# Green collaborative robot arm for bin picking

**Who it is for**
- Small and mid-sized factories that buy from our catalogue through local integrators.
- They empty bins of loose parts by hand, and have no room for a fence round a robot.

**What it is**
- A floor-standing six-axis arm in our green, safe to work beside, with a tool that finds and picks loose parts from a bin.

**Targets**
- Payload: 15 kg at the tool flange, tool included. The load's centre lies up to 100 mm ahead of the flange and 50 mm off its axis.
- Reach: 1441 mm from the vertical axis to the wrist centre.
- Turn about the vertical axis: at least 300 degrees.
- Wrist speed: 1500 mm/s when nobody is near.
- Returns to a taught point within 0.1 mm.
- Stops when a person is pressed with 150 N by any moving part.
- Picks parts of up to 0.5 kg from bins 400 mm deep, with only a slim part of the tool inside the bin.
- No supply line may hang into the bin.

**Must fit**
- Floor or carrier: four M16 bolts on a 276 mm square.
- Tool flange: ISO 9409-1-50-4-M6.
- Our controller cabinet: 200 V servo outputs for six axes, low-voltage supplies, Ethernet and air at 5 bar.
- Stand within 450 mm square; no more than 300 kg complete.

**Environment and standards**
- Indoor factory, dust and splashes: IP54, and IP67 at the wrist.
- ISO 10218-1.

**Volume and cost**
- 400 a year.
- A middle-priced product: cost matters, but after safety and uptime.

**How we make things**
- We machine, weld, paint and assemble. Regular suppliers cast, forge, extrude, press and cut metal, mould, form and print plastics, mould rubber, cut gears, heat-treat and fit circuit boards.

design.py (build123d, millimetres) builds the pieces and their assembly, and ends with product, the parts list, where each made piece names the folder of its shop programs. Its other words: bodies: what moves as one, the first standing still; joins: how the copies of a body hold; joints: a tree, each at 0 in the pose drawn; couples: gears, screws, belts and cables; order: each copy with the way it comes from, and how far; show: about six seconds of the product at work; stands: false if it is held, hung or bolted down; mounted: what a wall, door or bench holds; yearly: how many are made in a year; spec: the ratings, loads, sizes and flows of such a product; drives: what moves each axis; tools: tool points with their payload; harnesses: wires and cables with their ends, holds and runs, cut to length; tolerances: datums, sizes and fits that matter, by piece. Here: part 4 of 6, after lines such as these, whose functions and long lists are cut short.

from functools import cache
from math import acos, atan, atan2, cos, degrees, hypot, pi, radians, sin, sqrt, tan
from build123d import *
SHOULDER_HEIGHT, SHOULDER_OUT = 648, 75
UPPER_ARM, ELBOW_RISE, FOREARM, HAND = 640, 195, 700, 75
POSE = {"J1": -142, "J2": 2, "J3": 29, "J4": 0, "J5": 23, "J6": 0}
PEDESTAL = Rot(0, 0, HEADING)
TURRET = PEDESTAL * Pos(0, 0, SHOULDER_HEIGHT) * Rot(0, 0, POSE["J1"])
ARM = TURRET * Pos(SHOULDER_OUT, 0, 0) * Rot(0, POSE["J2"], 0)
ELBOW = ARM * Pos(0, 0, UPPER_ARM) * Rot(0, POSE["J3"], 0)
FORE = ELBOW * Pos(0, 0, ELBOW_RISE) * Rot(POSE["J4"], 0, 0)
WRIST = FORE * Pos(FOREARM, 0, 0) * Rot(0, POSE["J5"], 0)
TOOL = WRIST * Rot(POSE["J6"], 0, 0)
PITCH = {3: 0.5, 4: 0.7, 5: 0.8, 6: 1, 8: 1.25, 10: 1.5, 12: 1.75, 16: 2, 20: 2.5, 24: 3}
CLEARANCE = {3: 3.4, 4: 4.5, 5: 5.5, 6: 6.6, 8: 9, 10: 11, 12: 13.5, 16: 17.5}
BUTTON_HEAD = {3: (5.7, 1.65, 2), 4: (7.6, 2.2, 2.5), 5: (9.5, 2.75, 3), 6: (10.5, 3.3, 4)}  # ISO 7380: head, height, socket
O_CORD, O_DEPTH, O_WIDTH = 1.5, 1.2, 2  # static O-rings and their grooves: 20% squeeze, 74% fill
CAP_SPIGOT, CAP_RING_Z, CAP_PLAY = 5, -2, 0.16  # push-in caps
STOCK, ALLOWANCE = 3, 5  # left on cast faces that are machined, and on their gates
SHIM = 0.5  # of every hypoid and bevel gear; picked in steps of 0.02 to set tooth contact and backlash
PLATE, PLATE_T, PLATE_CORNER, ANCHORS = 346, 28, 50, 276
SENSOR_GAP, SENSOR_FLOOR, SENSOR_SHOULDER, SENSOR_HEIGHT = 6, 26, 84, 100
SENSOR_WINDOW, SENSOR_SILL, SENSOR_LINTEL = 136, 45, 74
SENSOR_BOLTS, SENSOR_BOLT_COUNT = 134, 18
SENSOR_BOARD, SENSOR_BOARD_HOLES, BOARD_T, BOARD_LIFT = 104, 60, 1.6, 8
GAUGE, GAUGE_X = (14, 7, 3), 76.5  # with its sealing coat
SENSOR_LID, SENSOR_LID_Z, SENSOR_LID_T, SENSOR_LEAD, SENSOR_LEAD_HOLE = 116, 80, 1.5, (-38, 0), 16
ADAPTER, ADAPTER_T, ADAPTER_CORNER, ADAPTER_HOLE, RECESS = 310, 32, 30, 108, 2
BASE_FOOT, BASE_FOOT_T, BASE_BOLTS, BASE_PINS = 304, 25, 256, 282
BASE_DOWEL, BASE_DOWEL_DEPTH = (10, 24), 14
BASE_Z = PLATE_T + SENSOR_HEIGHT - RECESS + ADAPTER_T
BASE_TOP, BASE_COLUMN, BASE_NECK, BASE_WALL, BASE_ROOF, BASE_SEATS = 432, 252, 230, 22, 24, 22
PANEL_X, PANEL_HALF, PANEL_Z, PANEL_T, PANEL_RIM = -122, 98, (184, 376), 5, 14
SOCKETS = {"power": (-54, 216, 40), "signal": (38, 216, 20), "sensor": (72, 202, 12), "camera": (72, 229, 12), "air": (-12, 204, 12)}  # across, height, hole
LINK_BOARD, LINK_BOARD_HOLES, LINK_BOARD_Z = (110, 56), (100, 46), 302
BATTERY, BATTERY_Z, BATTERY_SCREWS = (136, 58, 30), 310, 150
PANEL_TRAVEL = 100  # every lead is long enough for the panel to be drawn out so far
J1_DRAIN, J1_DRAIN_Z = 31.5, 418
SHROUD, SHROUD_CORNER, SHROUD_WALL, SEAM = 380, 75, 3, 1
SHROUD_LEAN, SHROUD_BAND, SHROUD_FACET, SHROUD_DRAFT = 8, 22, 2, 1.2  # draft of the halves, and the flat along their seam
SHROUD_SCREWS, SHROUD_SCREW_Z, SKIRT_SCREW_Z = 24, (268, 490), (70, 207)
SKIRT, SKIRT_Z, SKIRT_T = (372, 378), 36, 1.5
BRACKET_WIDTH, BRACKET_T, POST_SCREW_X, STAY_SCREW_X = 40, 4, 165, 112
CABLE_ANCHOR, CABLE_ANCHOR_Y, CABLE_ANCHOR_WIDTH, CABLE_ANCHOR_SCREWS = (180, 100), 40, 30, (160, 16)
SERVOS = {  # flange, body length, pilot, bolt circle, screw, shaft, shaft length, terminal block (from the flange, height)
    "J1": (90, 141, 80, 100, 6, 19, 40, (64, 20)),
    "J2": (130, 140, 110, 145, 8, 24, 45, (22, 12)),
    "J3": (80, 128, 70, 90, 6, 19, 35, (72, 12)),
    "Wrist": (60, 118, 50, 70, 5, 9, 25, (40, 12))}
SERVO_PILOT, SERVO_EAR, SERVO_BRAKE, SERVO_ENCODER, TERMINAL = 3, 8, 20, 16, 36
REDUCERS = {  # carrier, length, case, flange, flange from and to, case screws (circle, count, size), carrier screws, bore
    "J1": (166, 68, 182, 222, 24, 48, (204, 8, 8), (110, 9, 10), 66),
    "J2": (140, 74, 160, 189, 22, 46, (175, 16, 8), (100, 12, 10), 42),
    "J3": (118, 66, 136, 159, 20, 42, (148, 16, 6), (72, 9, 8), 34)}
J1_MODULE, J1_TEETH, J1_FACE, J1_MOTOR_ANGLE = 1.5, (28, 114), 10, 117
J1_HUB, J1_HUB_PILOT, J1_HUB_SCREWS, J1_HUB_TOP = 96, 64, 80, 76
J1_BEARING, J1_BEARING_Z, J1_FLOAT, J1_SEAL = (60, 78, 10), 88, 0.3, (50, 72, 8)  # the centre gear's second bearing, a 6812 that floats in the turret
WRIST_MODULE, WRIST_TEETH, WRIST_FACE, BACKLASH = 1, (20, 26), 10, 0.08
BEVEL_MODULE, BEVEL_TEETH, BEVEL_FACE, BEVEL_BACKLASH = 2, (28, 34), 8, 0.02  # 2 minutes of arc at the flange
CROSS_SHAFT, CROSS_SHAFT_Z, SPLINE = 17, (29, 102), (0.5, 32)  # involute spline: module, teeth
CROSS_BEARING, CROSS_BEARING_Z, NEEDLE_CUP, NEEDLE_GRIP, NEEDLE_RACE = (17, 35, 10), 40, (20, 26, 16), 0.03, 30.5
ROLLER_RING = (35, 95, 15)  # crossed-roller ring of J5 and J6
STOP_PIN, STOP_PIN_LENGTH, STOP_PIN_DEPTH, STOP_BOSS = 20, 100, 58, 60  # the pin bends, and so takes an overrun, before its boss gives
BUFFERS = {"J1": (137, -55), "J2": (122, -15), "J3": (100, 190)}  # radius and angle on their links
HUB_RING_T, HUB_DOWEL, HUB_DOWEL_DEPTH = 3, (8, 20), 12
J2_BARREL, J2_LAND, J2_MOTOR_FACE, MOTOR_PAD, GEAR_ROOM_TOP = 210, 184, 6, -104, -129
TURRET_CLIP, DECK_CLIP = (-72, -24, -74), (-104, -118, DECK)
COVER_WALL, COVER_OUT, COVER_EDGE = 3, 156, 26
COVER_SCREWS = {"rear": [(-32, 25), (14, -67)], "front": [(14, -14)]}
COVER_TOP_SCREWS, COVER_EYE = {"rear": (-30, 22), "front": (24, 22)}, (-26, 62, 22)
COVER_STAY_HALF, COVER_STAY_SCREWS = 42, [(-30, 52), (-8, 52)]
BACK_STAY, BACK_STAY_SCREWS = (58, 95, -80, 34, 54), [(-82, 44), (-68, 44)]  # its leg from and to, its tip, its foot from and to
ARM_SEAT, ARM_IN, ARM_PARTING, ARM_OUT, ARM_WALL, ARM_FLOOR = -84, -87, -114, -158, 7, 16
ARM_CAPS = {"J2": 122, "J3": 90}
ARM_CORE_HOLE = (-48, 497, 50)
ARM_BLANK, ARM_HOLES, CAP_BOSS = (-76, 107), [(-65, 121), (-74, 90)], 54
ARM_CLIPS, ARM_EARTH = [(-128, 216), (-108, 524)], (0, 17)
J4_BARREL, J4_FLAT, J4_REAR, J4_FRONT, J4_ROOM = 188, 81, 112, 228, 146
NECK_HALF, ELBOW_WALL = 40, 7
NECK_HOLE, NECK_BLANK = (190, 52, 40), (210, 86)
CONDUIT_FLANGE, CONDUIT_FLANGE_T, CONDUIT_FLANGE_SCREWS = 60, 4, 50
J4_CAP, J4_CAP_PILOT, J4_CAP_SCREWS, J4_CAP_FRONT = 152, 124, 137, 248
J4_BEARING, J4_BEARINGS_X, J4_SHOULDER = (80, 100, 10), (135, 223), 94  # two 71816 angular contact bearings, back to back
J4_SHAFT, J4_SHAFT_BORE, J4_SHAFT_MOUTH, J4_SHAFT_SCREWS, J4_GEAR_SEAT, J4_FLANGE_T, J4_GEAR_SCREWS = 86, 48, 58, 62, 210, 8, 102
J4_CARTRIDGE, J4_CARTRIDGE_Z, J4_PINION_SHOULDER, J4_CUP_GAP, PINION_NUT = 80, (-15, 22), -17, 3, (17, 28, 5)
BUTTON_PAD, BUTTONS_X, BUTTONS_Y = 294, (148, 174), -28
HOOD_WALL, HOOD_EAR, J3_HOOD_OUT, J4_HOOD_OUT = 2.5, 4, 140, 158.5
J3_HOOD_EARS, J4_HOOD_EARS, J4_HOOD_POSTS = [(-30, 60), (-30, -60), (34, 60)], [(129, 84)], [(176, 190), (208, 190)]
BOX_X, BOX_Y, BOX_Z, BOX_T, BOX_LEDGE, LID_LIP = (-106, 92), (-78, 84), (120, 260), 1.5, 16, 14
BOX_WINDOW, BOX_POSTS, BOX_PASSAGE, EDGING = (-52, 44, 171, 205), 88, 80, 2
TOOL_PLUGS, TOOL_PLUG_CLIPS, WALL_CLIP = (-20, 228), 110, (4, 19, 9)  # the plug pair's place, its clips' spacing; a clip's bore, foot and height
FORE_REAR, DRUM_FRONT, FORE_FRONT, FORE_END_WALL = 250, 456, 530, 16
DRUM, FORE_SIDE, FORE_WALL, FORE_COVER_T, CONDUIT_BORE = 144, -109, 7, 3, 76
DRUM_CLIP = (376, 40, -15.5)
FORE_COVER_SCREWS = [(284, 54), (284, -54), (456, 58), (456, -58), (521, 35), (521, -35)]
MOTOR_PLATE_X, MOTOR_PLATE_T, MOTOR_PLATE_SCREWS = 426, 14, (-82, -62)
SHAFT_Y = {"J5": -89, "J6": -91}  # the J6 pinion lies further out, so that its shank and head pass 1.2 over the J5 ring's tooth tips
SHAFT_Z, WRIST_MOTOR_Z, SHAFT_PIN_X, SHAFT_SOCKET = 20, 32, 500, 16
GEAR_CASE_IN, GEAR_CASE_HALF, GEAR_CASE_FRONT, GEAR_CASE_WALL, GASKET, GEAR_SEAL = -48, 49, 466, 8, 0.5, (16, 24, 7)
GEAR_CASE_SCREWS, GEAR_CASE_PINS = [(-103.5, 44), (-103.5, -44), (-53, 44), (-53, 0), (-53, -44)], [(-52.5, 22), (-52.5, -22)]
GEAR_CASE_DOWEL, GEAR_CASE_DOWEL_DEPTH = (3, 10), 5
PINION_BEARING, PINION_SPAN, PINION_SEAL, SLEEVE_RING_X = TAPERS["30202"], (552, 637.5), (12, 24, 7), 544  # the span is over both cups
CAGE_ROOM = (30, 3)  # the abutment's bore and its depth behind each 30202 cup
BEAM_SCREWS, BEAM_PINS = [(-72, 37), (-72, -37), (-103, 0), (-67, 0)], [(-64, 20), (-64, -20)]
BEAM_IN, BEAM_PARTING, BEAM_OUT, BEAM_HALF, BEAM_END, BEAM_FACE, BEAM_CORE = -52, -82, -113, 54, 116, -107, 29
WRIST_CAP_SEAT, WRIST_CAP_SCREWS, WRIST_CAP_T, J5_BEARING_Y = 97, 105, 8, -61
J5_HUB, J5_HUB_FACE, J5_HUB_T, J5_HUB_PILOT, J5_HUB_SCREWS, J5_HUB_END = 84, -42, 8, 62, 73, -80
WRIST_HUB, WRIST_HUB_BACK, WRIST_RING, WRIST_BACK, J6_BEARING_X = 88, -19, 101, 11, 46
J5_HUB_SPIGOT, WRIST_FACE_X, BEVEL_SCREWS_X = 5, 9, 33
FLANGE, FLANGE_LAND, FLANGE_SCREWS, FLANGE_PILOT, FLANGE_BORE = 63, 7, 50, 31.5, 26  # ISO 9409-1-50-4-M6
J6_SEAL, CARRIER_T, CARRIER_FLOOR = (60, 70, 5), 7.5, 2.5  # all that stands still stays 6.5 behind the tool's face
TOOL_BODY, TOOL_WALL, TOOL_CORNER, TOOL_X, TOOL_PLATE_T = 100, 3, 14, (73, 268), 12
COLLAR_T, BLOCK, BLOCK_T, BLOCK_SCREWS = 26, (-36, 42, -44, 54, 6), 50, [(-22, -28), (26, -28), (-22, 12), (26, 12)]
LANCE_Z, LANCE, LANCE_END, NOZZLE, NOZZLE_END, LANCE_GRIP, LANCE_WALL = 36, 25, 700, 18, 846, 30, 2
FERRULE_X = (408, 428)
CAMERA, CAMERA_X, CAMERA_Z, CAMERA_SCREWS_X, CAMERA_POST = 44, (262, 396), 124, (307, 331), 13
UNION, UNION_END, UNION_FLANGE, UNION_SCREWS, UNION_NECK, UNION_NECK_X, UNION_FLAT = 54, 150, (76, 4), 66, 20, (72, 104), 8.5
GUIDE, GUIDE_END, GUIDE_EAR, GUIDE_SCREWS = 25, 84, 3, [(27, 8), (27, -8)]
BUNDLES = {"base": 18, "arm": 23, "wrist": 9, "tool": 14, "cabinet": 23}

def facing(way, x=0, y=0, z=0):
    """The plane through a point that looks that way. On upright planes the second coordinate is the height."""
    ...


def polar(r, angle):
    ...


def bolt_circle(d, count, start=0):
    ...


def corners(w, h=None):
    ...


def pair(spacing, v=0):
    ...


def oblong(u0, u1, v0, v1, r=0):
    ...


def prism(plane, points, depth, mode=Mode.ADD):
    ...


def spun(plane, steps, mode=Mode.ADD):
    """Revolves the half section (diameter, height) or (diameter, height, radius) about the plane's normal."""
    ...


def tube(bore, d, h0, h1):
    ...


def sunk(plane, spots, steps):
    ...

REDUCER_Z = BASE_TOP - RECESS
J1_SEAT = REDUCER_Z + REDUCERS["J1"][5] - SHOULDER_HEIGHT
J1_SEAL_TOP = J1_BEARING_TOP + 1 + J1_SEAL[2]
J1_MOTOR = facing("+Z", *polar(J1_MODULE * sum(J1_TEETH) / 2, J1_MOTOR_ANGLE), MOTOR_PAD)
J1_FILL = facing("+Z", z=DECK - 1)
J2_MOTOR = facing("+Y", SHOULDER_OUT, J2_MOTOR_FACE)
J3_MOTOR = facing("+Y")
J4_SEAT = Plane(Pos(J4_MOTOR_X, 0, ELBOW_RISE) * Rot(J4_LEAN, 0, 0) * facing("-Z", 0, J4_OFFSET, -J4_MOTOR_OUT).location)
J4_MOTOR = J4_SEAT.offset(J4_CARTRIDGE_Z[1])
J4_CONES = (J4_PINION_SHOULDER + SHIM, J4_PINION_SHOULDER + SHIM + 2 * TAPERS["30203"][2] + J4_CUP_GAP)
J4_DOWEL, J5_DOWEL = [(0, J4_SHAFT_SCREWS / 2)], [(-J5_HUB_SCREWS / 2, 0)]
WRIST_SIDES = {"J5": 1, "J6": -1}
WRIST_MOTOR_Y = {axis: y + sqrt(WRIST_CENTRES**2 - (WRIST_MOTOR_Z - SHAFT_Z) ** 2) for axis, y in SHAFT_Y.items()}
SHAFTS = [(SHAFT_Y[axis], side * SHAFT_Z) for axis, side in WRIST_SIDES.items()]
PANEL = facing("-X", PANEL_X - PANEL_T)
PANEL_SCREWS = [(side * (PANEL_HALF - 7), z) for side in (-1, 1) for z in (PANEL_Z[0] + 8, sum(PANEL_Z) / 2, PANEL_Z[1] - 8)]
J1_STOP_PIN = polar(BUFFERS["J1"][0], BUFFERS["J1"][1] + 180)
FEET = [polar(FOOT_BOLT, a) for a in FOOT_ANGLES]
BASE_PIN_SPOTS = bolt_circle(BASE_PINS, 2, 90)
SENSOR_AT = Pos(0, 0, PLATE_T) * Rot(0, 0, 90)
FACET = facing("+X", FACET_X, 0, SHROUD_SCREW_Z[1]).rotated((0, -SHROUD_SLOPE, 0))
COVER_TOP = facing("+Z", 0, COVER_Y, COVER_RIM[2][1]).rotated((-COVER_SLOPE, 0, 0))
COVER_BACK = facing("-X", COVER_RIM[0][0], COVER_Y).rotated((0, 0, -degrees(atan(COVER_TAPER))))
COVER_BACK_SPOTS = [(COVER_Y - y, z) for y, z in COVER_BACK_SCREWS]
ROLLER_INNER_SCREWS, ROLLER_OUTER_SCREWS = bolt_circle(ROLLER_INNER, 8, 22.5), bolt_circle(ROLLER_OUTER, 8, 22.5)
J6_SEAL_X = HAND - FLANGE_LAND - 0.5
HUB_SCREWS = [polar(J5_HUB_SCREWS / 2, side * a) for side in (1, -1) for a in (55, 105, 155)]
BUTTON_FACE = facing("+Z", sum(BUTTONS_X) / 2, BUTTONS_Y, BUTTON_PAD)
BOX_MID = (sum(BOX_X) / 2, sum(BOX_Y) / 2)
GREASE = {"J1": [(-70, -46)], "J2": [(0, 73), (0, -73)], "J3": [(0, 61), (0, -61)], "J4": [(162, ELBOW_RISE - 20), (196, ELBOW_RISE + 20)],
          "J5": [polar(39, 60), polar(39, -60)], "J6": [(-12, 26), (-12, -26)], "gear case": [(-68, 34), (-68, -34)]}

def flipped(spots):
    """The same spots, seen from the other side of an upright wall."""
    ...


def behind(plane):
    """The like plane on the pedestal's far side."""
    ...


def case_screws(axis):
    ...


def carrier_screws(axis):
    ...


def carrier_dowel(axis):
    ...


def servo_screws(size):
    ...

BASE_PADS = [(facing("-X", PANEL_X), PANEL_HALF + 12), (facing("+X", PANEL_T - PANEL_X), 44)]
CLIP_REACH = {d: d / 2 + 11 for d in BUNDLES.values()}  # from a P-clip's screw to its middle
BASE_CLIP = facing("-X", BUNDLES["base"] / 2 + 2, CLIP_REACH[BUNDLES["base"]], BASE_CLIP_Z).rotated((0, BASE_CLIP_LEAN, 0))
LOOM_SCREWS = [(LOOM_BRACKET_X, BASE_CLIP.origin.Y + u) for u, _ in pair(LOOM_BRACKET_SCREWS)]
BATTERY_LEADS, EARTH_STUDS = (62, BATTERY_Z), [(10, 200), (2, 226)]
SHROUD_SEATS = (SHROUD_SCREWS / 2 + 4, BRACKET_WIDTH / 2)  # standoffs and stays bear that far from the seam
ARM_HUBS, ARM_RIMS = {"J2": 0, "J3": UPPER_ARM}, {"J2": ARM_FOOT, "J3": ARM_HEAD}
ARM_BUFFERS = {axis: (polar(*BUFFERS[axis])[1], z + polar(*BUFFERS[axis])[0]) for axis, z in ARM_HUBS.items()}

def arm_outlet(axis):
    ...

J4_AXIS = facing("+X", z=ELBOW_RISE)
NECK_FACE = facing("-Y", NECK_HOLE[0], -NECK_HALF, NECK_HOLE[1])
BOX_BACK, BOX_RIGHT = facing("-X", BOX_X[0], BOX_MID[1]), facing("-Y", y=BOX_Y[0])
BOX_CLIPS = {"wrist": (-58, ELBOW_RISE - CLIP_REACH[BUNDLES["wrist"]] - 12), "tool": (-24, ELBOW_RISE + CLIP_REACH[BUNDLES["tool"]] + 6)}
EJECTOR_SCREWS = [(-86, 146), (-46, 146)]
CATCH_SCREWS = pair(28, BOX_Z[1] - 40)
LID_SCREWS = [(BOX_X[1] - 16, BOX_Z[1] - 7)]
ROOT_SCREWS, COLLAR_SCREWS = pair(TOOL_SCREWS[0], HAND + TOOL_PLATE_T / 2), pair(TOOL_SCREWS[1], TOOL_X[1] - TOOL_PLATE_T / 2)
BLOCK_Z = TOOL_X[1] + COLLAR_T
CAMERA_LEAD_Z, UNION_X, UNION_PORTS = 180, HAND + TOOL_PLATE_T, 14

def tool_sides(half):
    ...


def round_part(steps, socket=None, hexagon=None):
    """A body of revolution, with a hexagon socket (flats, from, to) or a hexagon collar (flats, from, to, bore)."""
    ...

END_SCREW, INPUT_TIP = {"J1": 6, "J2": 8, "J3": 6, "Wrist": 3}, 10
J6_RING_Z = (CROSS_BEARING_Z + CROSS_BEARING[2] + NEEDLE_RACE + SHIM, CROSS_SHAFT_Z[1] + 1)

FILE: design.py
def make_battery_box():
    with BuildPart() as box:
        prism(Plane.XY, oblong(-BATTERY[0] / 2, BATTERY[0] / 2, -BATTERY[1] / 2, BATTERY[1] / 2, 4), BATTERY[2])
        prism(Plane.XY, oblong(-BATTERY_SCREWS / 2 - 6, BATTERY_SCREWS / 2 + 6, -8, 8, 4), 3)
        sunk(Plane.XY, pair(BATTERY_SCREWS), tube(0, CLEARANCE[4], 0, 3))
    return box.part


def make_vacuum_ejector():
    with BuildPart() as ejector:
        prism(Plane.XY, oblong(-30, 30, -14, 14, 2), 18)
        prism(Plane.XY.offset(18), oblong(-28, -6, -12, 12, 2), 14)
        sunk(Plane.XY, pair(40), tube(0, 4, 0, 10))
    return ejector.part


def make_camera():
    with BuildPart() as camera:
        prism(Plane.XY.offset(CAMERA_X[0]), oblong(-CAMERA / 2, CAMERA / 2, CAMERA_Z, CAMERA_Z + CAMERA, 5), CAMERA_X[1] - CAMERA_X[0])
        spun(facing("+Z", 0, CAMERA_Z + CAMERA / 2, CAMERA_X[1]), tube(30, 36, 0, 6))
        sunk(facing("+Y", y=CAMERA_Z), [(0, z) for z in CAMERA_SCREWS_X], tube(0, 4, 0, 8))
    return camera.part


def make_push_in_fitting():
    return round_part([(2.5, -4), (5, -4), (5, 0), (9, 0), (9, 17), (4, 17), (4, 5), (2.5, 5)], hexagon=(10, 0, 5, 6))


def make_suction_cup():
    return round_part([(2.5, -5), (5, -5), (5, 0), (12, 0), (12, 7), (20, 11), (12, 15), (20, 21), (18.5, 21), (9.5, 15), (17, 11), (2.5, 7)])


# ================================================================ where everything goes, in the order of assembly
FRAMES = {"base": PEDESTAL, "turret": TURRET, "upper arm": ARM, "elbow": ELBOW, "forearm": FORE, "wrist": WRIST, "tool": TOOL,
          "J1 wheel": TURRET, "J1 rotor": TURRET, "J2 rotor": TURRET, "J3 rotor": ELBOW, "J4 rotor": ELBOW,
          "J5 shaft": FORE, "J5 rotor": FORE, "J6 shaft": FORE, "J6 rotor": FORE, "cross shaft": WRIST}
PLACES, BODIES, JOINS = {}, {body: [] for body in FRAMES}, []
ONE = [(0, 0)]


def point(body, *at):
    return list((FRAMES[body] * Pos(*at)).position)


def heading(body, *way):
    return list(Vector(point(body, *way)) - FRAMES[body].position)


def put(piece, body, plane=Plane.XY, spots=ONE, travel=60, way=None, join=None):
    """One step: copies of a piece on a plane of their body. They come along its normal (from behind if travel is negative), or along way."""
    names = []
    for spot in spots:
        PLACES.setdefault(piece, []).append(FRAMES[body] * plane.location * Pos(*spot))
        names.append(f"{piece}-{len(PLACES[piece])}")
    BODIES[body] += names
    JOINS.extend([name, *join] for name in names if join)
    return {"put": names, "from": heading(body, *(way or plane.z_dir * (1 if travel > 0 else -1))), "travel": abs(travel)}


def from_side(step, body, *move):
    """The step, where its pieces first have to come in sideways."""
    return {"put": step["put"], "path": [list(Vector(step["from"]) * step["travel"]), heading(body, *move)]}


def together(*steps):
    return {**steps[0], "put": [name for step in steps for name in step["put"]]}


def group(name, body, way, travel, *steps):
    """Built aside, then brought in as one."""
    return [{"group": name, "steps": [{"put": steps[0]["put"]}, *steps[1:]]}, {"put": ["@" + name], "from": heading(body, *way), "travel": travel}]


def screws(size, body, plane, spots=ONE, kind="Cap"):
    return put(f"{kind} screw {size}", body, plane, spots, int(size.split("x")[1]) + 6)


def buttons(size, body, plane, spots=ONE):
    return screws(size, body, plane, spots, "Button")


def spin(plane, angle):
    return Plane(plane.location * Rot(0, 0, angle))


def over(plane):
    """The plane turned over about its own x."""
    return Plane(plane.location * Rot(180, 0, 0))


def aimed(plane, target, teeth=None):
    """The plane turned so that a tooth points at the target, or a gap if teeth is given."""
    seen = plane.to_local_coords(Vector(target))
    return spin(plane, degrees(atan2(seen.Y, seen.X)) + (180 / teeth if teeth else 0))


def bearing(name, outer, inner, plane, travel, seat=None, journal=None):
    return together(put(f"{name} outer ring", outer, plane, travel=travel, join=seat and (seat, "press")), put(f"{name} inner ring", inner, plane, join=journal and (journal, "press")))


def diamond_pin(size, body, plane, centre, spot, holder):
    """Its relief points to the spigot or round dowel that centres the piece, so that the pin only clocks it."""
    seat = aimed(Plane(plane.location * Pos(*spot)), plane.from_local_coords(centre))
    return put(f"Diamond pin {size[0]}x{size[1]}", body, seat, travel=20, join=(holder, "press"))


def shim(bore, body, plane, travel):
    return put(f"Shim ring {bore}x{SHIM_RINGS[bore]}", body, plane, travel=travel)


def on_washers(size, body, plane, spots):
    """Two steps: hardened washers, and the screws that bear on them."""
    return [put("Washer M6", body, plane, spots, 10), screws(size, body, plane.offset(PLAIN_WASHER[2]), spots)]


def servo(size, body, rotor, plane, shaft=None, travel=80):
    MOTORS[rotor[:2]] = (size, len(PLACES.get(f"{size} motor stator", [])) + 1, body, plane)
    return together(*[put(f"{size} motor {part}", body, plane, travel=travel) for part in ("stator", "brake", "encoder")], put(f"{size} motor rotor", rotor, shaft or plane))


def seat_ring(body, plane, d):
    """The O-ring that lies in the mouth of a sealed seat."""
    return put(f"O ring {d + 1}x{O_CORD}", body, plane.offset(O_CORD / 2 - O_DEPTH), travel=50)


def carrier_ring(axis, body, plane):
    return put(f"O ring {REDUCERS[axis][8] + 7}x2", body, plane.offset(0.5), travel=-20)


def sealed_cap(cap, body, plane, d, grips=None):
    """A cap with an O-ring round its spigot. Where no screws follow, the ring's grip in the seat holds it."""
    ring = put(f"O ring {d - 3}x{O_CORD}", body, plane.offset(CAP_RING_Z), travel=-10, join=(f"{cap}-1", "press"))
    JOINS.extend([[ring["put"][0], grips, "press"]] if grips else [])
    return group(cap.lower(), body, plane.z_dir, 30, put(cap, body, plane), ring)


def pinion_on(size, rotor, shaft):
    tip, m = over(shaft).offset(SERVOS[size][6] + 1), END_SCREW[size]
    return [put(f"{size} pinion", rotor, over(shaft)), put(f"Large washer M{m}", rotor, tip), screws({3: "M3x8", 6: "M6x16"}[m], rotor, tip.offset(WASHERS[m][2]))]


def clip(name, bundle, body, plane):
    d = BUNDLES[bundle]
    step = put(f"P clip {d}", body, plane, travel=12)
    CLIPS[name] = {"by": step["put"][0], "at": point(body, *plane.from_local_coords((CLIP_REACH[d], 0, d / 2 + 2))), "along": heading(body, *plane.y_dir)}
    return [step, screws("M4x10", body, plane.offset(1.6))]


CLIPS, MOTORS = {}, {}
TOOTHED_WASHER, SEAL_WASHER, PLAIN_WASHER, LUG_T = (4.3, 8, 0.5), (4.1, 7.2, 1), (6.4, 11, 1.6), 0.8
WASHERS, SHIM_RINGS = {3: (3.2, 12, 1), 4: (4.3, 22, 1.5), 6: (6.4, 25, 2)}, {17: 24, CAGE_ROOM[0]: PINION_BEARING[1]}
UP, DOWN, AHEAD, BACK, LEFT, RIGHT = (0, 0, 1), (0, 0, -1), (1, 0, 0), (-1, 0, 0), (0, 1, 0), (0, -1, 0)
ALONG, ACROSS = facing("+X"), facing("-Y")
SENSOR = Plane(SENSOR_AT)
# Each safety channel has one rosette on every column, and so eight bridges. The four that read stretch give Fz, Mx and My.
# The four that read shear lie on faces a quarter turn apart: opposite ones give Fx and Fy by their difference, and all four Mz by their sum.
GAUGES = [Plane(SENSOR_AT * Rot(0, 0, angle) * facing(way, GAUGE_X, side * SENSOR_WINDOW / 2, (SENSOR_SILL + SENSOR_LINTEL) / 2).location)
          for angle in (0, 90, 180, 270) for way, side in (("+Y", -1), ("-Y", 1))]
ADAPTER_Z = BASE_Z - ADAPTER_T
J1_PLANE, J2_PLANE, J3_PLANE = facing("+Z", z=REDUCER_Z - SHOULDER_HEIGHT), facing("+Y", SHOULDER_OUT, ARM_SEAT), facing("+Y", y=ARM_SEAT)
J1_WHEEL, J1_SHAFT = aimed(J1_PLANE, J1_MOTOR.origin), aimed(J1_MOTOR, (0, 0, 0), J1_TEETH[0])
PANEL_INSIDE, LINK_PLANE = facing("+X", PANEL_X), facing("+X", PANEL_X, 0, LINK_BOARD_Z)
J5_AXIS = facing("-Y", FOREARM)
EJECTOR = facing("+Y", sum(x for x, _ in EJECTOR_SCREWS) / 2, BOX_Y[0] + BOX_T, EJECTOR_SCREWS[0][1])
ARM_EARTH_PAD = facing("-X", ARM_CLIPS[0][0], ARM_PARTING, ARM_CLIPS[0][1] + ARM_EARTH[1])
TOOL_PLUGS_WALL = facing("-Y", TOOL_PLUGS[0], BOX_Y[1] - BOX_T, TOOL_PLUGS[1])
BOTH_ENDS = (lambda plane: plane, behind)


def brackets(piece, x, z, height):
    """One at the pedestal's front and one at its back."""
    foot = facing("+Z", x, 0, z + BRACKET_T)
    return [step for end in BOTH_ENDS for step in (put(piece, "base", end(Plane.XY)), put("Cap screw M4x10", "base", end(foot), bolt_circle(SHROUD_SCREWS, 2, 90), height))]


def sensor_steps():
    floor, holes = SENSOR.offset(SENSOR_FLOOR), bolt_circle(SENSOR_BOARD_HOLES, 4, 45)
    pins = facing("+Z", z=BASE_Z - BASE_DOWEL_DEPTH)
    return [
        {"put": put("Fixing plate", "base")["put"]},
        put("Sensor body", "base", SENSOR),
        screws("M16x50", "base", floor, FEET),
        *[put("Strain gauge", "base", gauge, travel=10, join=("Sensor body-1", "glue")) for gauge in GAUGES],
        put("Standoff M3x8", "base", floor, holes, 90),
        put("Sensor board", "base", floor.offset(BOARD_LIFT), travel=90),
        screws("M3x6", "base", floor.offset(BOARD_LIFT + BOARD_T), holes),
        put("Sensor boot", "base", SENSOR, travel=80, join=("Sensor body-1", "press")),
        *[put(f"{name} boot band", "base", SENSOR, travel=80, join=("Sensor boot-1", "clamp")) for name in ("Lower", "Upper")],
        put("Sensor lid", "base", SENSOR.offset(SENSOR_LID_Z), join=("Sensor body-1", "glue")),
        put("Sensor grommet", "base", SENSOR.offset(SENSOR_LID_Z + SENSOR_LID_T), [SENSOR_LEAD], 20, join=("Sensor lid-1", "snap")),
        *group("adapter plate", "base", UP, 60,  # pinned on the bench, so that the press does not load the sensor
               put("Adapter plate", "base", facing("+Z", z=ADAPTER_Z)),
               put("Dowel 10x24", "base", pins, BASE_PIN_SPOTS[:1], join=("Adapter plate-1", "press")),
               diamond_pin(BASE_DOWEL, "base", pins, *BASE_PIN_SPOTS, "Adapter plate-1")),
        screws("M10x30", "base", facing("+Z", z=BASE_Z - 14), bolt_circle(SENSOR_BOLTS, SENSOR_BOLT_COUNT, 90)),
        put("Loom bracket", "base"),
        screws("M4x10", "base", facing("+Z", z=BASE_Z + BRACKET_T), LOOM_SCREWS)]


def panel_steps():
    """The sockets are wired on the bench, with their harnesses. They go into the panel from behind and take their nuts outside, so that it comes off with nothing unsoldered."""
    holes = corners(*LINK_BOARD_HOLES)
    sockets = [step for name, (u, v, d) in SOCKETS.items()
               for step in (put(f"{name.capitalize()} socket", "base", PANEL.offset(-PANEL_T), [(u, v)], -30), put(f"Panel nut M{d}", "base", PANEL, [(u, v)], 30))]
    return [
        *group("connector panel", "base", BACK, PANEL_TRAVEL,
               put("Connector panel", "base", PANEL.offset(-PANEL_T)),
               put("Standoff M3x8", "base", LINK_PLANE, holes),
               screws("M4x12", "base", PANEL, EARTH_STUDS),
               put("Toothed washer", "base", PANEL_INSIDE, flipped(EARTH_STUDS)),
               put("Nut M4", "base", PANEL_INSIDE.offset(TOOTHED_WASHER[2] + LUG_T), flipped(EARTH_STUDS)),
               *sockets,
               put("Lead grommet", "base", PANEL_INSIDE, flipped([BATTERY_LEADS]), 20, join=("Connector panel-1", "press")),
               put("Link board", "base", LINK_PLANE.offset(BOARD_LIFT)),
               screws("M3x6", "base", LINK_PLANE.offset(BOARD_LIFT + BOARD_T), holes),
               put("Battery box", "base", PANEL, [(0, BATTERY_Z)]),
               buttons("M4x8", "base", PANEL.offset(3), pair(BATTERY_SCREWS, BATTERY_Z))),
        buttons("M4x10", "base", PANEL, PANEL_SCREWS)]


def j1_steps():
    seat = facing("+Z", z=REDUCER_Z)
    return [
        *group("J1 unit", "base", UP, 60,
               put("Turret", "turret"),
               put("Seal 50x72x8", "turret", facing("-Z", z=J1_SEAL_TOP), join=("Turret-1", "press")),
               seat_ring("turret", facing("-Z", z=J1_SEAT), REDUCERS["J1"][2]),
               *group("J1 reducer", "base", DOWN, 80,
                      together(put("J1 reducer case", "turret", J1_PLANE), put("J1 reducer carrier", "base", seat), put("J1 reducer input", "J1 wheel", J1_WHEEL)),
                      put("J1 wheel", "J1 wheel", J1_WHEEL.offset(J1_HUB_TOP)),
                      screws("M5x12", "J1 wheel", J1_WHEEL.offset(J1_HUB_TOP + J1_FACE - 5.4), bolt_circle(J1_HUB_SCREWS, 6)),
                      bearing("Bearing 6812", "turret", "J1 wheel", J1_PLANE.offset(J1_BEARING_Z), 30, journal="J1 reducer input-1")),
               screws("M8x40", "turret", over(J1_PLANE.offset(REDUCERS["J1"][4])), case_screws("J1")),
               put("J1 buffer", "turret", over(facing("+Z", *polar(*BUFFERS["J1"]), J1_SEAT))),
               carrier_ring("J1", "base", seat),
               *group("base", "base", DOWN, 130,
                      put("Base", "base"),
                      put("Cable tube", "base", seat, join=("Base-1", "press")),
                      put("Stop pin", "base", facing("+Z", z=BASE_TOP - STOP_PIN_DEPTH), [J1_STOP_PIN], join=("Base-1", "press")),
                      put("Grease plug", "base", BASE_PADS[0][0], [(0, J1_DRAIN_Z)], 20),
                      *brackets("Shroud stay", STAY_SCREW_X, BASE_TOP, 70)),
               screws("M10x40", "base", facing("-Z", z=BASE_TOP - BASE_ROOF), carrier_screws("J1"))),
        *[from_side(screws("M16x50", "base", facing("+Z", z=BASE_Z + BASE_FOOT_T), pair(BASE_BOLTS, side * BASE_BOLTS / 2)), "base", 0, side * 120, 0) for side in (1, -1)],
        put("Grease plug", "turret", J1_FILL, GREASE["J1"], 20),
        seat_ring("turret", J1_MOTOR, SERVOS["J1"][2]),
        *group("J1 motor", "turret", UP, 80, servo("J1", "turret", "J1 rotor", spin(J1_MOTOR, -90), J1_SHAFT), *pinion_on("J1", "J1 rotor", J1_SHAFT)),
        screws("M6x18", "turret", J1_MOTOR.offset(SERVO_EAR), servo_screws("J1"))]

def arm_joint(axis, body, plane, motor, sizes):
    """Reducer and motor of J2 or J3 in their housing; the carrier belongs to the upper arm."""
    hub, rotor = facing("+Y", 0, ARM_SEAT, ARM_HUBS[axis]), f"{axis} rotor"
    return [  # the input gear is listed with its reducer, but goes in and comes out on the motor's shaft
        seat_ring(body, over(plane.offset(REDUCERS[axis][5])), REDUCERS[axis][2]),
        *group(f"{axis} reducer", body, RIGHT, 60,  # pinned on the bench, with the carrier's back on a ring anvil
               together(put(f"{axis} reducer carrier", "upper arm", hub), put(f"{axis} reducer case", body, plane), put(f"{axis} reducer input", rotor, plane)),
               diamond_pin(HUB_DOWEL, "upper arm", facing("-Y", *hub.offset(HUB_DOWEL_DEPTH).origin), (0, 0), *flipped(carrier_dowel(axis)), f"{axis} reducer carrier-1")),
        screws(sizes[0], body, over(plane.offset(REDUCERS[axis][4])), case_screws(axis)),
        carrier_ring(axis, "upper arm", hub),
        put("Grease plug", body, motor, GREASE[axis], 20),
        seat_ring(body, motor, SERVOS[axis][2]),
        servo(axis, body, rotor, spin(motor, 180 * (axis == "J3")), motor),
        screws(sizes[1], body, motor.offset(SERVO_EAR), servo_screws(axis)),
        screws(f"M{END_SCREW[axis]}x50", rotor, over(plane.offset(INPUT_TIP)))]


def arm_hub(axis, size, name):
    floor = facing("-Y", 0, ARM_SEAT - ARM_FLOOR, ARM_HUBS[axis])
    return [put(f"{name} ring", "upper arm", floor, travel=70),
            screws(size, "upper arm", floor.offset(HUB_RING_T), carrier_screws(axis)),
            *sealed_cap(f"{name} cap", "upper arm", facing("-Y", 0, ARM_OUT - 1, ARM_HUBS[axis]), ARM_CAPS[axis], "Upper arm-1")]


def arm_steps():
    return [
        *arm_joint("J2", "turret", J2_PLANE, J2_MOTOR, ("M8x40", "M8x20")),
        *group("upper arm", "upper arm", RIGHT, 60,
               put("Upper arm", "upper arm"),
               buttons("M5x8", "upper arm", facing("+Y", y=ARM_IN), flipped([ARM_BLANK])),
               *[put("Outlet plug", "upper arm", arm_outlet(axis).offset(-3), travel=20) for axis in ARM_HUBS],
               *[put(f"{axis} buffer", "upper arm", facing("+Y", x, ARM_SEAT, z)) for axis, (x, z) in ARM_BUFFERS.items()]),
        *arm_hub("J2", "M10x40", "Shoulder"),
        put("Hole plug", "upper arm", facing("+Y", ARM_CORE_HOLE[0], ARM_IN, ARM_CORE_HOLE[1]), join=("Upper arm-1", "snap"))]


def j4_pinion_steps():
    inner, outer = J4_SEAT.offset(J4_CONES[0]), over(J4_SEAT.offset(J4_CONES[1]))
    return [
        put("J4 cartridge", "elbow", J4_SEAT),
        *[put("Bearing 30203 outer ring", "elbow", plane, travel=-30, join=("J4 cartridge-1", "press")) for plane in (inner, outer)],
        *group("J4 pinion", "elbow", -J4_SEAT.z_dir, 50,
               put("J4 hypoid pinion", "J4 rotor", J4_SEAT),
               shim(17, "J4 rotor", J4_SEAT.offset(J4_PINION_SHOULDER), 40),
               put("Bearing 30203 inner ring", "J4 rotor", inner, travel=40, join=("J4 hypoid pinion-1", "press"))),
        put("Bearing 30203 inner ring", "J4 rotor", outer, travel=-30),
        put("Pinion nut", "J4 rotor", J4_SEAT.offset(J4_CONES[1]), travel=20)]


def j4_bearing(way, x, seat):
    """Its outer ring's back lies on the shoulder at x."""
    return together(put("Bearing 71816 outer ring", "elbow", facing(way, x, 0, ELBOW_RISE), join=(seat, "press")), put("Bearing 71816 inner ring", "forearm", facing(way, x), join=("J4 shaft-1", "press")))


def elbow_steps():
    (rear, front), width = J4_BEARINGS_X, J4_BEARING[2]
    return [
        *group("elbow", "elbow", LEFT, 60,
               put("Elbow housing", "elbow"),
               buttons("M5x8", "elbow", facing("-Y", y=-NECK_HALF), [NECK_BLANK]),
               *arm_joint("J3", "elbow", J3_PLANE, J3_MOTOR, ("M6x35", "M6x20")),
               seat_ring("elbow", J4_AXIS.offset(J4_FRONT), J4_CAP_PILOT),
               *group("J4 shaft", "elbow", AHEAD, 140,
                      put("J4 shaft", "forearm", ALONG),
                      put("J4 shim", "forearm", ALONG.offset(J4_GEAR_SEAT - SHIM), travel=-120),
                      put("J4 hypoid ring", "forearm", ALONG, travel=-120),
                      screws("M4x12", "forearm", ALONG.offset(J4_GEAR_SEAT + J4_FLANGE_T - 4.4), bolt_circle(J4_GEAR_SCREWS, 8)),
                      *group("J4 cap", "elbow", AHEAD, 50, put("J4 cap", "elbow", J4_AXIS), j4_bearing("+X", front, "J4 cap-1")),
                      put("J4 circlip", "forearm", ALONG.offset(front + width), travel=30, join=("J4 shaft-1", "snap"))),
               screws("M5x25", "elbow", J4_AXIS.offset(J4_CAP_FRONT - 6), bolt_circle(J4_CAP_SCREWS, 8, 22.5)),
               j4_bearing("-X", rear + width, "Elbow housing-1"),
               put("J4 nut", "forearm", facing("-X", rear), travel=40),
               put("Seal 80x110x10", "elbow", over(J4_AXIS.offset(J4_CAP_FRONT - 1)), travel=-30, join=("J4 cap-1", "press")),
               put("Seal 70x110x8", "elbow", J4_AXIS.offset(J4_REAR), travel=-30, join=("Elbow housing-1", "press")),
               seat_ring("elbow", J4_SEAT, SERVOS["Wrist"][2]),
               *group("J4 cartridge", "elbow", J4_SEAT.z_dir, 100, *j4_pinion_steps()),
               seat_ring("elbow", J4_MOTOR, SERVOS["Wrist"][2]),
               servo("Wrist", "elbow", "J4 rotor", spin(J4_MOTOR, 90), J4_MOTOR),
               screws("M5x40", "elbow", J4_MOTOR.offset(SERVO_EAR), servo_screws("Wrist")),
               put("Grease plug", "elbow", facing("-Y", y=-J4_FLAT), GREASE["J4"], 20)),
        *arm_hub("J3", "M8x35", "Elbow")]


BEVEL_MESH = aimed(ACROSS, (50, 0, 0), BEVEL_TEETH[0])
CROSS = spin(BEVEL_MESH, -POSE["J6"] * BEVEL_TEETH[1] / BEVEL_TEETH[0])


def hand_steps():
    """The wrist housing with J6 and the J5 hub."""
    front, face = J6_BEARING_X + ROLLER_RING[2], -J5_HUB_FACE
    race, tip = CROSS_BEARING_Z + CROSS_BEARING[2], over(CROSS.offset(CROSS_SHAFT_Z[0]))
    return [
        put("Wrist housing", "wrist"),
        put("Seal 32x42x7", "wrist", ALONG.offset(WRIST_BACK + 2), join=("Wrist housing-1", "press")),
        seat_ring("wrist", ALONG.offset(front), ROLLER_RING[1]),
        *group("J6", "wrist", AHEAD, 70,
               put("Tool flange", "tool", ALONG),
               put("Dowel 6x12", "tool", ALONG.offset(HAND - 6), [(0, FLANGE_SCREWS / 2)], 20, join=("Tool flange-1", "press")),
               *group("J6 seal", "wrist", BACK, 70, put("Seal carrier", "wrist", ALONG), put("Seal 60x70x5", "wrist", over(ALONG.offset(J6_SEAL_X)), travel=-20, join=("Seal carrier-1", "press"))),
               bearing("Crossed roller", "wrist", "tool", over(ALONG.offset(front)), 60),
               put("Wrist shim", "tool", ALONG.offset(J6_BEARING_X - SHIM), travel=-50),
               put("Bevel wheel", "tool", ALONG, travel=-50),
               screws("M4x35", "tool", over(ALONG.offset(BEVEL_SCREWS_X)), ROLLER_INNER_SCREWS)),
        put("Bonded washer", "wrist", ALONG.offset(front + CARRIER_FLOOR), ROLLER_OUTER_SCREWS, 20),
        screws("M4x25", "wrist", ALONG.offset(front + CARRIER_FLOOR + SEAL_WASHER[2]), ROLLER_OUTER_SCREWS),
        seat_ring("wrist", ACROSS.offset(face), J5_HUB_PILOT),
        put("Dowel 4x12", "wrist", ACROSS.offset(face - 6), J5_DOWEL, 20, join=("Wrist housing-1", "press")),
        *group("J5 hub", "wrist", RIGHT, 40,
               put("J5 hub", "wrist", ACROSS),
               bearing("Bearing 6003", "wrist", "cross shaft", ACROSS.offset(CROSS_BEARING_Z), -30, "J5 hub-1"),
               together(put("Needle bearing outer ring", "wrist", ACROSS.offset(-J5_HUB_END - NEEDLE_CUP[2]), travel=40, join=("J5 hub-1", "press")),
                        put("Needle bearing inner ring", "cross shaft", ACROSS.offset(race))),
               *group("cross shaft", "wrist", LEFT, 80,
                      put("Cross shaft", "cross shaft", CROSS),
                      put("Large washer M4", "cross shaft", tip),
                      buttons("M4x10", "cross shaft", tip.offset(WASHERS[4][2])),
                      put("Bevel pinion", "cross shaft", CROSS, travel=90),
                      shim(17, "cross shaft", CROSS.offset(CROSS_BEARING_Z - SHIM), 80))),
        screws("M4x12", "wrist", ACROSS.offset(face + J5_HUB_T - 4.4), HUB_SCREWS),
        put("Grease plug", "wrist", facing("-X", WRIST_FACE_X), GREASE["J6"], 20)]


WRIST_SHAFTS = {axis: aimed(facing("+X", 0, SHAFT_Y[axis], side * SHAFT_Z), (0, WRIST_MOTOR_Y[axis], side * WRIST_MOTOR_Z)) for axis, side in WRIST_SIDES.items()}


def pinion_shaft(axis):
    """The pinion ahead of its two taper roller bearings: a shim sets its depth, the sleeve their preload."""
    body, shaft, (rear, front), width = f"{axis} shaft", WRIST_SHAFTS[axis], PINION_SPAN, PINION_BEARING[2]
    sleeve = put("Bearing sleeve", "forearm", shaft)
    return [
        shim(CAGE_ROOM[0], "forearm", shaft.offset(front), -130),
        *group(f"{axis} pinion", "forearm", BACK, 180,
               put(f"{axis} hypoid pinion", body, shaft),
               *[bearing("Bearing 30202", "forearm", body, plane, 90, journal=f"{axis} hypoid pinion-1") for plane in (shaft.offset(front - width), over(shaft.offset(rear + width)))]),
        *group(f"{axis} sleeve", "forearm", BACK, 80,
               sleeve,
               put("Seal 12x24x7", "forearm", shaft.offset(FORE_FRONT), travel=-20, join=(sleeve["put"][0], "press")),
               put(f"O ring {PINION_BEARING[1] - 3}x{O_CORD}", "forearm", shaft.offset(SLEEVE_RING_X), travel=20, join=(sleeve["put"][0], "press")))]


def wrist_motor(axis):
    seat = facing("-X", MOTOR_PLATE_X, WRIST_MOTOR_Y[axis], WRIST_SIDES[axis] * WRIST_MOTOR_Z)
    shaft = aimed(seat, WRIST_SHAFTS[axis].origin, WRIST_TEETH[0])
    return [bearing("Bearing 688", "forearm", f"{axis} shaft", WRIST_SHAFTS[axis].offset(MOTOR_PLATE_X + MOTOR_PLATE_T - 5), 20, "Motor plate-1"),
            seat_ring("forearm", seat, SERVOS["Wrist"][2]),
            *group(f"{axis} motor", "forearm", BACK, 50, servo("Wrist", "forearm", f"{axis} rotor", spin(seat, 180), shaft), *pinion_on("Wrist", f"{axis} rotor", shaft)),
            screws("M5x16", "forearm", seat.offset(SERVO_EAR), servo_screws("Wrist")),
            put("Shaft gear", f"{axis} shaft", WRIST_SHAFTS[axis], travel=30)]


def forearm_steps():
    shelf, cap = ROLLER_RING[2] - J5_BEARING_Y, J5_AXIS.offset(-BEAM_FACE)
    return [
        put("Dowel 6x12", "forearm", ALONG.offset(FORE_REAR + STOCK - 6), J4_DOWEL, 20, join=("J4 shaft-1", "press")),
        put("Forearm", "forearm", way=AHEAD),
        *on_washers("M6x25", "forearm", ALONG.offset(FORE_REAR + FORE_END_WALL), bolt_circle(J4_SHAFT_SCREWS, 8, 22.5)),
        put("Standoff M4x20", "forearm", facing("-Y", *DRUM_CLIP), travel=20),
        put("Conduit bush", "forearm", ALONG.offset(DRUM_FRONT), join=("Forearm-1", "snap")),
        *group("wrist unit", "forearm", AHEAD, 120,
               put("Wrist beam", "forearm"),
               put("Dowel 6x12", "forearm", facing("-X", FORE_FRONT + 6), flipped(BEAM_PINS), 20, join=("Wrist beam-1", "press")),
               put("Seal 58x72x8", "forearm", J5_AXIS.offset(-BEAM_IN), travel=-20, join=("Wrist beam-1", "press")),
               together(put("Crossed roller outer ring", "forearm", J5_AXIS.offset(-J5_BEARING_Y)), put("Crossed roller inner ring", "wrist", ACROSS.offset(-J5_BEARING_Y))),
               screws("M4x20", "forearm", J5_AXIS.offset(shelf - 4), ROLLER_OUTER_SCREWS),
               *group("hand", "forearm", LEFT, 70, *hand_steps()),
               put("Wrist shim", "wrist", ACROSS.offset(shelf)),
               put("J5 hypoid ring", "wrist", ACROSS),
               screws("M4x25", "wrist", ACROSS.offset(shelf + 4), ROLLER_INNER_SCREWS),
               *pinion_shaft("J5"), *pinion_shaft("J6"),
               shim(17, "cross shaft", CROSS.offset(J6_RING_Z[0] - SHIM), 40),
               put("J6 hypoid ring", "cross shaft", CROSS),
               put("Large washer M4", "cross shaft", CROSS.offset(J6_RING_Z[1])),
               buttons("M4x10", "cross shaft", CROSS.offset(J6_RING_Z[1] + WASHERS[4][2])),
               *sealed_cap("Wrist cap", "forearm", cap, WRIST_CAP_SEAT),
               screws("M3x8", "forearm", cap.offset(WRIST_CAP_T - 5), bolt_circle(WRIST_CAP_SCREWS, 3, 60)),
               put("Grease plug", "forearm", cap.offset(WRIST_CAP_T - 2), GREASE["J5"], 20)),
        *[from_side(step, "forearm", 0, -80, 0) for step in on_washers("M6x30", "forearm", facing("-X", FORE_FRONT - FORE_END_WALL), flipped(BEAM_SCREWS))]]


def wrist_motor_steps():
    """Both motors and their sealed spur stages are built on the bench, and plugged beside the bay before they go in."""
    face, front = ALONG.offset(MOTOR_PLATE_X + MOTOR_PLATE_T), ALONG.offset(GEAR_CASE_FRONT)
    pack, move = group(
        "wrist motors", "forearm", BACK, SHAFT_SOCKET + 1,
        put("Motor plate", "forearm", facing("+Z", MOTOR_PLATE_X)),
        *wrist_motor("J5"), *wrist_motor("J6"),
        put("Dowel 3x10", "forearm", face.offset(-GEAR_CASE_DOWEL_DEPTH), GEAR_CASE_PINS[:1], 20, join=("Motor plate-1", "press")),
        diamond_pin(GEAR_CASE_DOWEL, "forearm", face.offset(-GEAR_CASE_DOWEL_DEPTH), *GEAR_CASE_PINS, "Motor plate-1"),
        put("Gear case gasket", "forearm", face, travel=80),
        put("Gear case", "forearm", way=AHEAD, travel=80),
        screws("M3x25", "forearm", front.offset(-6), GEAR_CASE_SCREWS),
        put("Seal 16x24x7", "forearm", facing("-X", GEAR_CASE_FRONT), flipped(SHAFTS), -60, join=("Gear case-1", "press")),
        put("Grease plug", "forearm", front, GREASE["gear case"], 20))
    return [pack, from_side(move, "forearm", 0, -100, 0),
            *[screws("M4x16", "forearm", facing(way, MOTOR_PLATE_X + 8, 0, side * 70.5), [(0, side * y) for y in MOTOR_PLATE_SCREWS]) for way, side in (("+Z", 1), ("-Z", -1))],
            *[put("Spring pin 3x16", f"{axis} shaft", Plane(shaft.location * facing("+X", -8, 0, SHAFT_PIN_X).location), travel=-20, join=(f"Shaft gear-{k}", "press"))
              for k, (axis, shaft) in enumerate(WRIST_SHAFTS.items(), 1)]]


def box_clip(bundle, length, turn):
    foot = facing("+Y", BOX_CLIPS[bundle][0], BOX_Y[0] + BOX_T, BOX_CLIPS[bundle][1])
    built, move = group(f"{bundle} clip", "elbow", LEFT, 5, put(f"Pillar M4x{length}", "elbow", foot), *clip(f"box {bundle}", bundle, "elbow", spin(foot.offset(length), turn)))
    return [built, from_side(move, "elbow", 0, 0, 140), buttons("M4x8", "elbow", BOX_RIGHT, [BOX_CLIPS[bundle]])]


def box_steps():
    wall, posts = facing("+Y", y=BOX_Y[0] + BOX_T), corners(BOX_POSTS)
    return [
        put("J4 liner", "forearm", ALONG, travel=-170, join=("Forearm-1", "snap")),
        put("Standoff M4x20", "elbow", facing("-X", J4_REAR, 0, ELBOW_RISE), posts, 20),
        *group("box", "elbow", BACK, 20,
               put("Equipment box", "elbow"),
               put("Box frame", "elbow", travel=130, join=("Equipment box-1", "weld")),
               *[put("Clinch nut", "elbow", inside, spots, 10, join=("Equipment box-1", "press"))
                 for inside, spots in ((wall, flipped(LID_SCREWS)), (facing("-Y", y=BOX_Y[1] - BOX_T), LID_SCREWS), (facing("+X", BOX_X[0] + BOX_T, BOX_MID[1]), CATCH_SCREWS))],
               put("Window edging", "elbow", facing("-Y", y=BOX_Y[1]), travel=-10, join=("Equipment box-1", "snap"))),
        screws("M4x12", "elbow", facing("-X", BOX_X[1] - BOX_T - BRACKET_T, 0, ELBOW_RISE), posts),
        from_side(put("Wall clip", "elbow", TOOL_PLUGS_WALL, pair(TOOL_PLUG_CLIPS), 10, join=("Equipment box-1", "glue")), "elbow", 0, 0, 140),
        put("Vacuum ejector", "elbow", EJECTOR, way=UP, travel=160),
        buttons("M4x8", "elbow", BOX_RIGHT, EJECTOR_SCREWS)]


def loom_steps():
    """Once the arm's harness is drawn in, its clips are closed from the base outward and its last ends are made."""
    return [
        *clip("base", "base", "base", BASE_CLIP),
        *panel_steps(),
        *clip("turret", "base", "turret", spin(facing("+Z", *TURRET_CLIP), 90)),
        *clip("deck", "arm", "turret", spin(facing("+Z", *DECK_CLIP), 40)),
        *[step for name, (x, z) in zip(("arm foot", "arm head"), ARM_CLIPS) for step in clip(name, "arm", "upper arm", facing("-X", x, ARM_PARTING, z))],
        put("Toothed washer", "upper arm", ARM_EARTH_PAD, travel=10),
        screws("M4x8", "upper arm", ARM_EARTH_PAD.offset(TOOTHED_WASHER[2] + LUG_T)),
        put("Conduit flange", "elbow", NECK_FACE, travel=30),
        buttons("M4x10", "elbow", NECK_FACE.offset(CONDUIT_FLANGE_T), bolt_circle(CONDUIT_FLANGE_SCREWS, 4)),
        *group("buttons", "elbow", UP, 40,
               put("Button plate", "elbow", BUTTON_FACE),
               *[put(name, "elbow", facing("+Z", x, BUTTONS_Y, BUTTON_PAD + BOX_T)) for name, x in zip(("Status lamp", "Restart button"), BUTTONS_X)],
               put("Panel nut M12", "elbow", over(BUTTON_FACE), pair(BUTTONS_X[1] - BUTTONS_X[0]))),
        buttons("M3x8", "elbow", BUTTON_FACE.offset(BOX_T), pair(58, -3)),
        *clip("drum", "wrist", "forearm", spin(facing("-Y", *DRUM_CLIP).offset(20), 90)),
        *box_clip("wrist", 60, 90),
        *wrist_motor_steps()]


def on_tool(plane):
    return Plane(ALONG.location * plane.location)


def tool_steps():
    sides = [on_tool(side) for side in tool_sides(TOOL_BODY / 2)]
    return [
        put("Conduit guide", "wrist", ALONG, travel=-90),
        buttons("M3x8", "wrist", facing("-X", WRIST_FACE_X - GUIDE_EAR), flipped(GUIDE_SCREWS)),
        put("Tool plate", "tool", ALONG),
        screws("M6x12", "tool", ALONG.offset(HAND + TOOL_PLATE_T - 7), bolt_circle(FLANGE_SCREWS, 4, 45)),
        together(put("Rotary union housing", "tool", ALONG), put("Rotary union shaft", "wrist", ALONG)),
        screws("M4x12", "tool", ALONG.offset(UNION_X + UNION_FLANGE[1]), bolt_circle(UNION_SCREWS, 4)),
        put("Push in fitting", "tool", ALONG.offset(UNION_END), [(0, -UNION_PORTS)]),
        *box_clip("tool", 70, -90),
        put("Tool body", "tool", ALONG, travel=120),
        *[buttons("M6x16", "tool", side, ROOT_SCREWS) for side in sides],
        put("Camera grommet", "tool", sides[0], [(0, CAMERA_LEAD_Z)], 20, join=("Tool body-1", "snap")),
        *group("lance", "tool", AHEAD, 60,
               put("Lance block", "tool", ALONG),
               put("Push in fitting", "tool", over(ALONG.offset(BLOCK_Z)), [(0, -LANCE_Z)]),
               put("Tool collar", "tool", ALONG, travel=-60),
               screws("M5x16", "tool", over(ALONG.offset(BLOCK_Z - 6)), [(u, -v) for u, v in BLOCK_SCREWS]),
               *[put(piece, "tool", ALONG, [(0, LANCE_Z)], LANCE_END - FERRULE_X[0], join=(f"{holder}-1", "glue"))
                 for piece, holder in (("Lance", "Lance block"), ("Lance ferrule", "Lance"), ("Lance reducer", "Lance"), ("Nozzle", "Lance reducer"), ("Nozzle tip", "Nozzle"))],
               put("Suction cup", "tool", ALONG.offset(NOZZLE_END + 8), [(0, LANCE_Z)])),
        *[buttons("M4x10", "tool", side, COLLAR_SCREWS) for side in sides],
        *group("camera", "tool", UP, 40,
               put("Camera bracket", "tool", ALONG),
               put("Camera", "tool", ALONG, way=UP),
               buttons("M4x10", "tool", facing("-Z", z=CAMERA_Z - BRACKET_T), [(x, 0) for x in CAMERA_SCREWS_X])),
        buttons("M4x10", "tool", facing("+Z", z=BLOCK[3] + BRACKET_T), [(x, 30) for x in CAMERA_SCREWS_X])]


def cover_steps():
    steps = [
        put("Forearm cover", "forearm", facing("-Y", y=FORE_SIDE)),
        buttons("M3x8", "forearm", facing("-Y", y=FORE_SIDE - FORE_COVER_T), FORE_COVER_SCREWS),
        put("J3 hood", "elbow", way=LEFT, travel=160),
        screws("M4x12", "elbow", facing("+Y", y=HOOD_EAR), flipped(J3_HOOD_EARS)),
        put("Standoff M4x75", "elbow", facing("+Y", y=J4_FLAT), flipped(J4_HOOD_POSTS)),
        put("J4 hood", "elbow", way=LEFT, travel=140),
        buttons("M4x10", "elbow", facing("+Y", y=J4_HOOD_OUT), flipped(J4_HOOD_POSTS)),
        screws("M4x12", "elbow", facing("+Y", y=NECK_HALF + HOOD_EAR), flipped(J4_HOOD_EARS)),
        put("Box lid", "elbow"),
        buttons("M3x6", "elbow", BOX_RIGHT.offset(BOX_T), LID_SCREWS),
        buttons("M3x6", "elbow", facing("+Y", y=BOX_Y[1] + BOX_T), flipped(LID_SCREWS)),
        put("Lid catch", "elbow", facing("+Z", BOX_X[0], BOX_MID[1]), way=BACK),
        screws("M3x10", "elbow", BOX_BACK.offset(5), CATCH_SCREWS),
        put("Cover stay", "turret", way=LEFT, travel=170),
        put("Back stay", "turret", way=BACK),
        buttons("M4x10", "turret", facing("+Y", y=J2_MOTOR_FACE + BRACKET_T), flipped(COVER_STAY_SCREWS + BACK_STAY_SCREWS))]
    for part in ("front", "rear"):
        steps += [put(f"{part.capitalize()} turret cover", "turret", way=LEFT, travel=180),
                  buttons("M4x8", "turret", facing("+Y", y=COVER_OUT), flipped(COVER_SCREWS[part])),
                  buttons("M4x8", "turret", COVER_TOP, [COVER_TOP_SCREWS[part]])]
    steps += [buttons("M4x8", "turret", COVER_BACK, COVER_BACK_SPOTS), *brackets("Skirt post", POST_SCREW_X, PLATE_T, 200)]
    cable_clips = []
    for name, side in (("power cable", -1), ("signal cables", 1)):
        y, (x, z), (screws_x, spacing) = side * CABLE_ANCHOR_Y, CABLE_ANCHOR, CABLE_ANCHOR_SCREWS
        steps += [put("Cable anchor", "base", behind(facing("+Z", y=y)), way=BACK),
                  screws("M4x10", "base", behind(facing("+Z", screws_x, y, PLATE_T + BRACKET_T)), bolt_circle(spacing, 2, 90))]
        cable_clips += clip(name, "cabinet", "base", spin(behind(facing("+X", x, y, z)), 90 - 90 * side))
    for end in BOTH_ENDS:
        steps += [put("Standoff M4x60", "base", end(facing("+X", PANEL_T - PANEL_X)), pair(SHROUD_SCREWS, SHROUD_SCREW_Z[0]))]
    steps += [put(f"{side} {half}", "base", way=way, travel=240) for half in ("skirt", "shroud") for side, way in (("Left", LEFT), ("Right", RIGHT))]
    low, high = ((seat - (SHROUD_SCREWS - BUTTON_HEAD[4][0]) / 2) * tan(radians(SHROUD_DRAFT)) for seat in SHROUD_SEATS)
    for end in BOTH_ENDS:
        steps += [buttons("M4x6", "base", end(facing("+X", SKIRT[0] / 2)), [spot for z in SKIRT_SCREW_Z for spot in pair(SHROUD_SCREWS, z)]),
                  buttons("M4x12", "base", end(facing("+X", SHROUD / 2 + low)), pair(SHROUD_SCREWS, SHROUD_SCREW_Z[0])),
                  buttons("M4x12", "base", end(FACET.offset(high)), pair(SHROUD_SCREWS))]
    return steps + cable_clips


ORDER = [*sensor_steps(), *j1_steps(), *arm_steps(), *elbow_steps(), *forearm_steps(), *box_steps(), *loom_steps(), *tool_steps(), *cover_steps()]


def copies(piece, shape):
    return [place * shape for place in PLACES[piece]]


# ================================================================ parts list
GREEN, GREEN_PLASTIC, BLACK, CHARCOAL = "#8cdc32 paint", "#96e03c plastic", "#1e1c1c paint", "#302d2e paint"

MADE = {
    ("mild steel S235", BLACK): ["Fixing plate", "Adapter plate"],
    ("alloy steel 42CrMo4", "blackened steel"): ["Sensor body", "J4 shaft", "J5 hub", "J4 cartridge", "Cross shaft", "Tool flange", "Cable tube"],
    ("ductile iron", BLACK): ["Base"],
    ("ductile iron", GREEN): ["Turret"],
    ("aluminium A356", GREEN): ["Upper arm", "Elbow housing", "Forearm", "Wrist beam", "Wrist housing"],
    ("case-hardening steel 16MnCr5", "ground steel"): ["J1 wheel", "J1 pinion", "Wrist pinion", "Shaft gear"],
    ("steel DC01", CHARCOAL): ["Left skirt", "Right skirt"],
    ("mild steel S235", CHARCOAL): ["Connector panel"],
    ("structural steel S355", "zinc steel"): ["Skirt post", "Shroud stay", "Cover stay", "Back stay", "Camera bracket", "Loom bracket", "Cable anchor", "Shoulder ring", "Elbow ring"],
    ("spring steel", "steel"): ["J4 shim", "Wrist shim"],
    ("steel DC01", "zinc steel"): ["Sensor lid"],
    ("rubber NBR", "black rubber"): ["Gear case gasket"],
    ("PA12", "black plastic"): ["Conduit guide"],
    ("PA6", "black plastic"): ["J4 liner"],
    ("aluminium 5052-H32", GREEN): ["Equipment box", "Box frame", "Box lid", "Forearm cover", "Button plate"],
    ("aluminium 6061-T6", GREEN): ["Shoulder cap", "Elbow cap", "Wrist cap", "Lid catch"],
    ("aluminium 6061-T6", "aluminium"): ["Motor plate", "Gear case", "Bearing sleeve", "Lance ferrule", "Nozzle tip"],
    ("aluminium 6061-T6", BLACK): ["J4 cap", "Seal carrier", "Lance block", "Lance", "Lance reducer", "Nozzle"],
    ("aluminium 6061-T6", "#fad20a paint"): ["Tool collar"],
    ("aluminium 6061-T6", CHARCOAL): ["Tool plate"],
    ("aluminium 6063-T6", CHARCOAL): ["Tool body"],
    ("ABS", "#1c1a1a plastic"): ["Left shroud", "Right shroud"],
    ("PC-ABS V0", GREEN_PLASTIC): ["Front turret cover", "Rear turret cover", "J3 hood"],
    ("PC-ABS V0", "#1c1a1a plastic"): ["J4 hood"],
    ("acetal (POM)", "black plastic"): ["Conduit bush"],
    ("FR4", "green plastic"): ["Sensor board", "Link board"]}
STANDARDS = {"Cap screw": "ISO4762", "Button screw": "ISO7380", "Nut": "ISO4032", "Dowel": "ISO2338"}
SCREW_FINISHES = {"Cap screw M8x40": GREEN, "Cap screw M6x35": GREEN, "Button screw M4x12": "zinc steel"}  # the reducers' screws are painted over


def threads(m, spots, z0, z1, male=False, pitch=None):
    return [{"male": male, "d": m, "pitch": pitch or PITCH[m], "from": [*spot, z0], "to": [*spot, z1]} for spot in spots]


def unit(name, finish, grams, tapped_holes=None, material="steel"):
    return {"bought": name, "finish": finish, "material": material, "grams": grams, **({"threads": tapped_holes} if tapped_holes else {})}
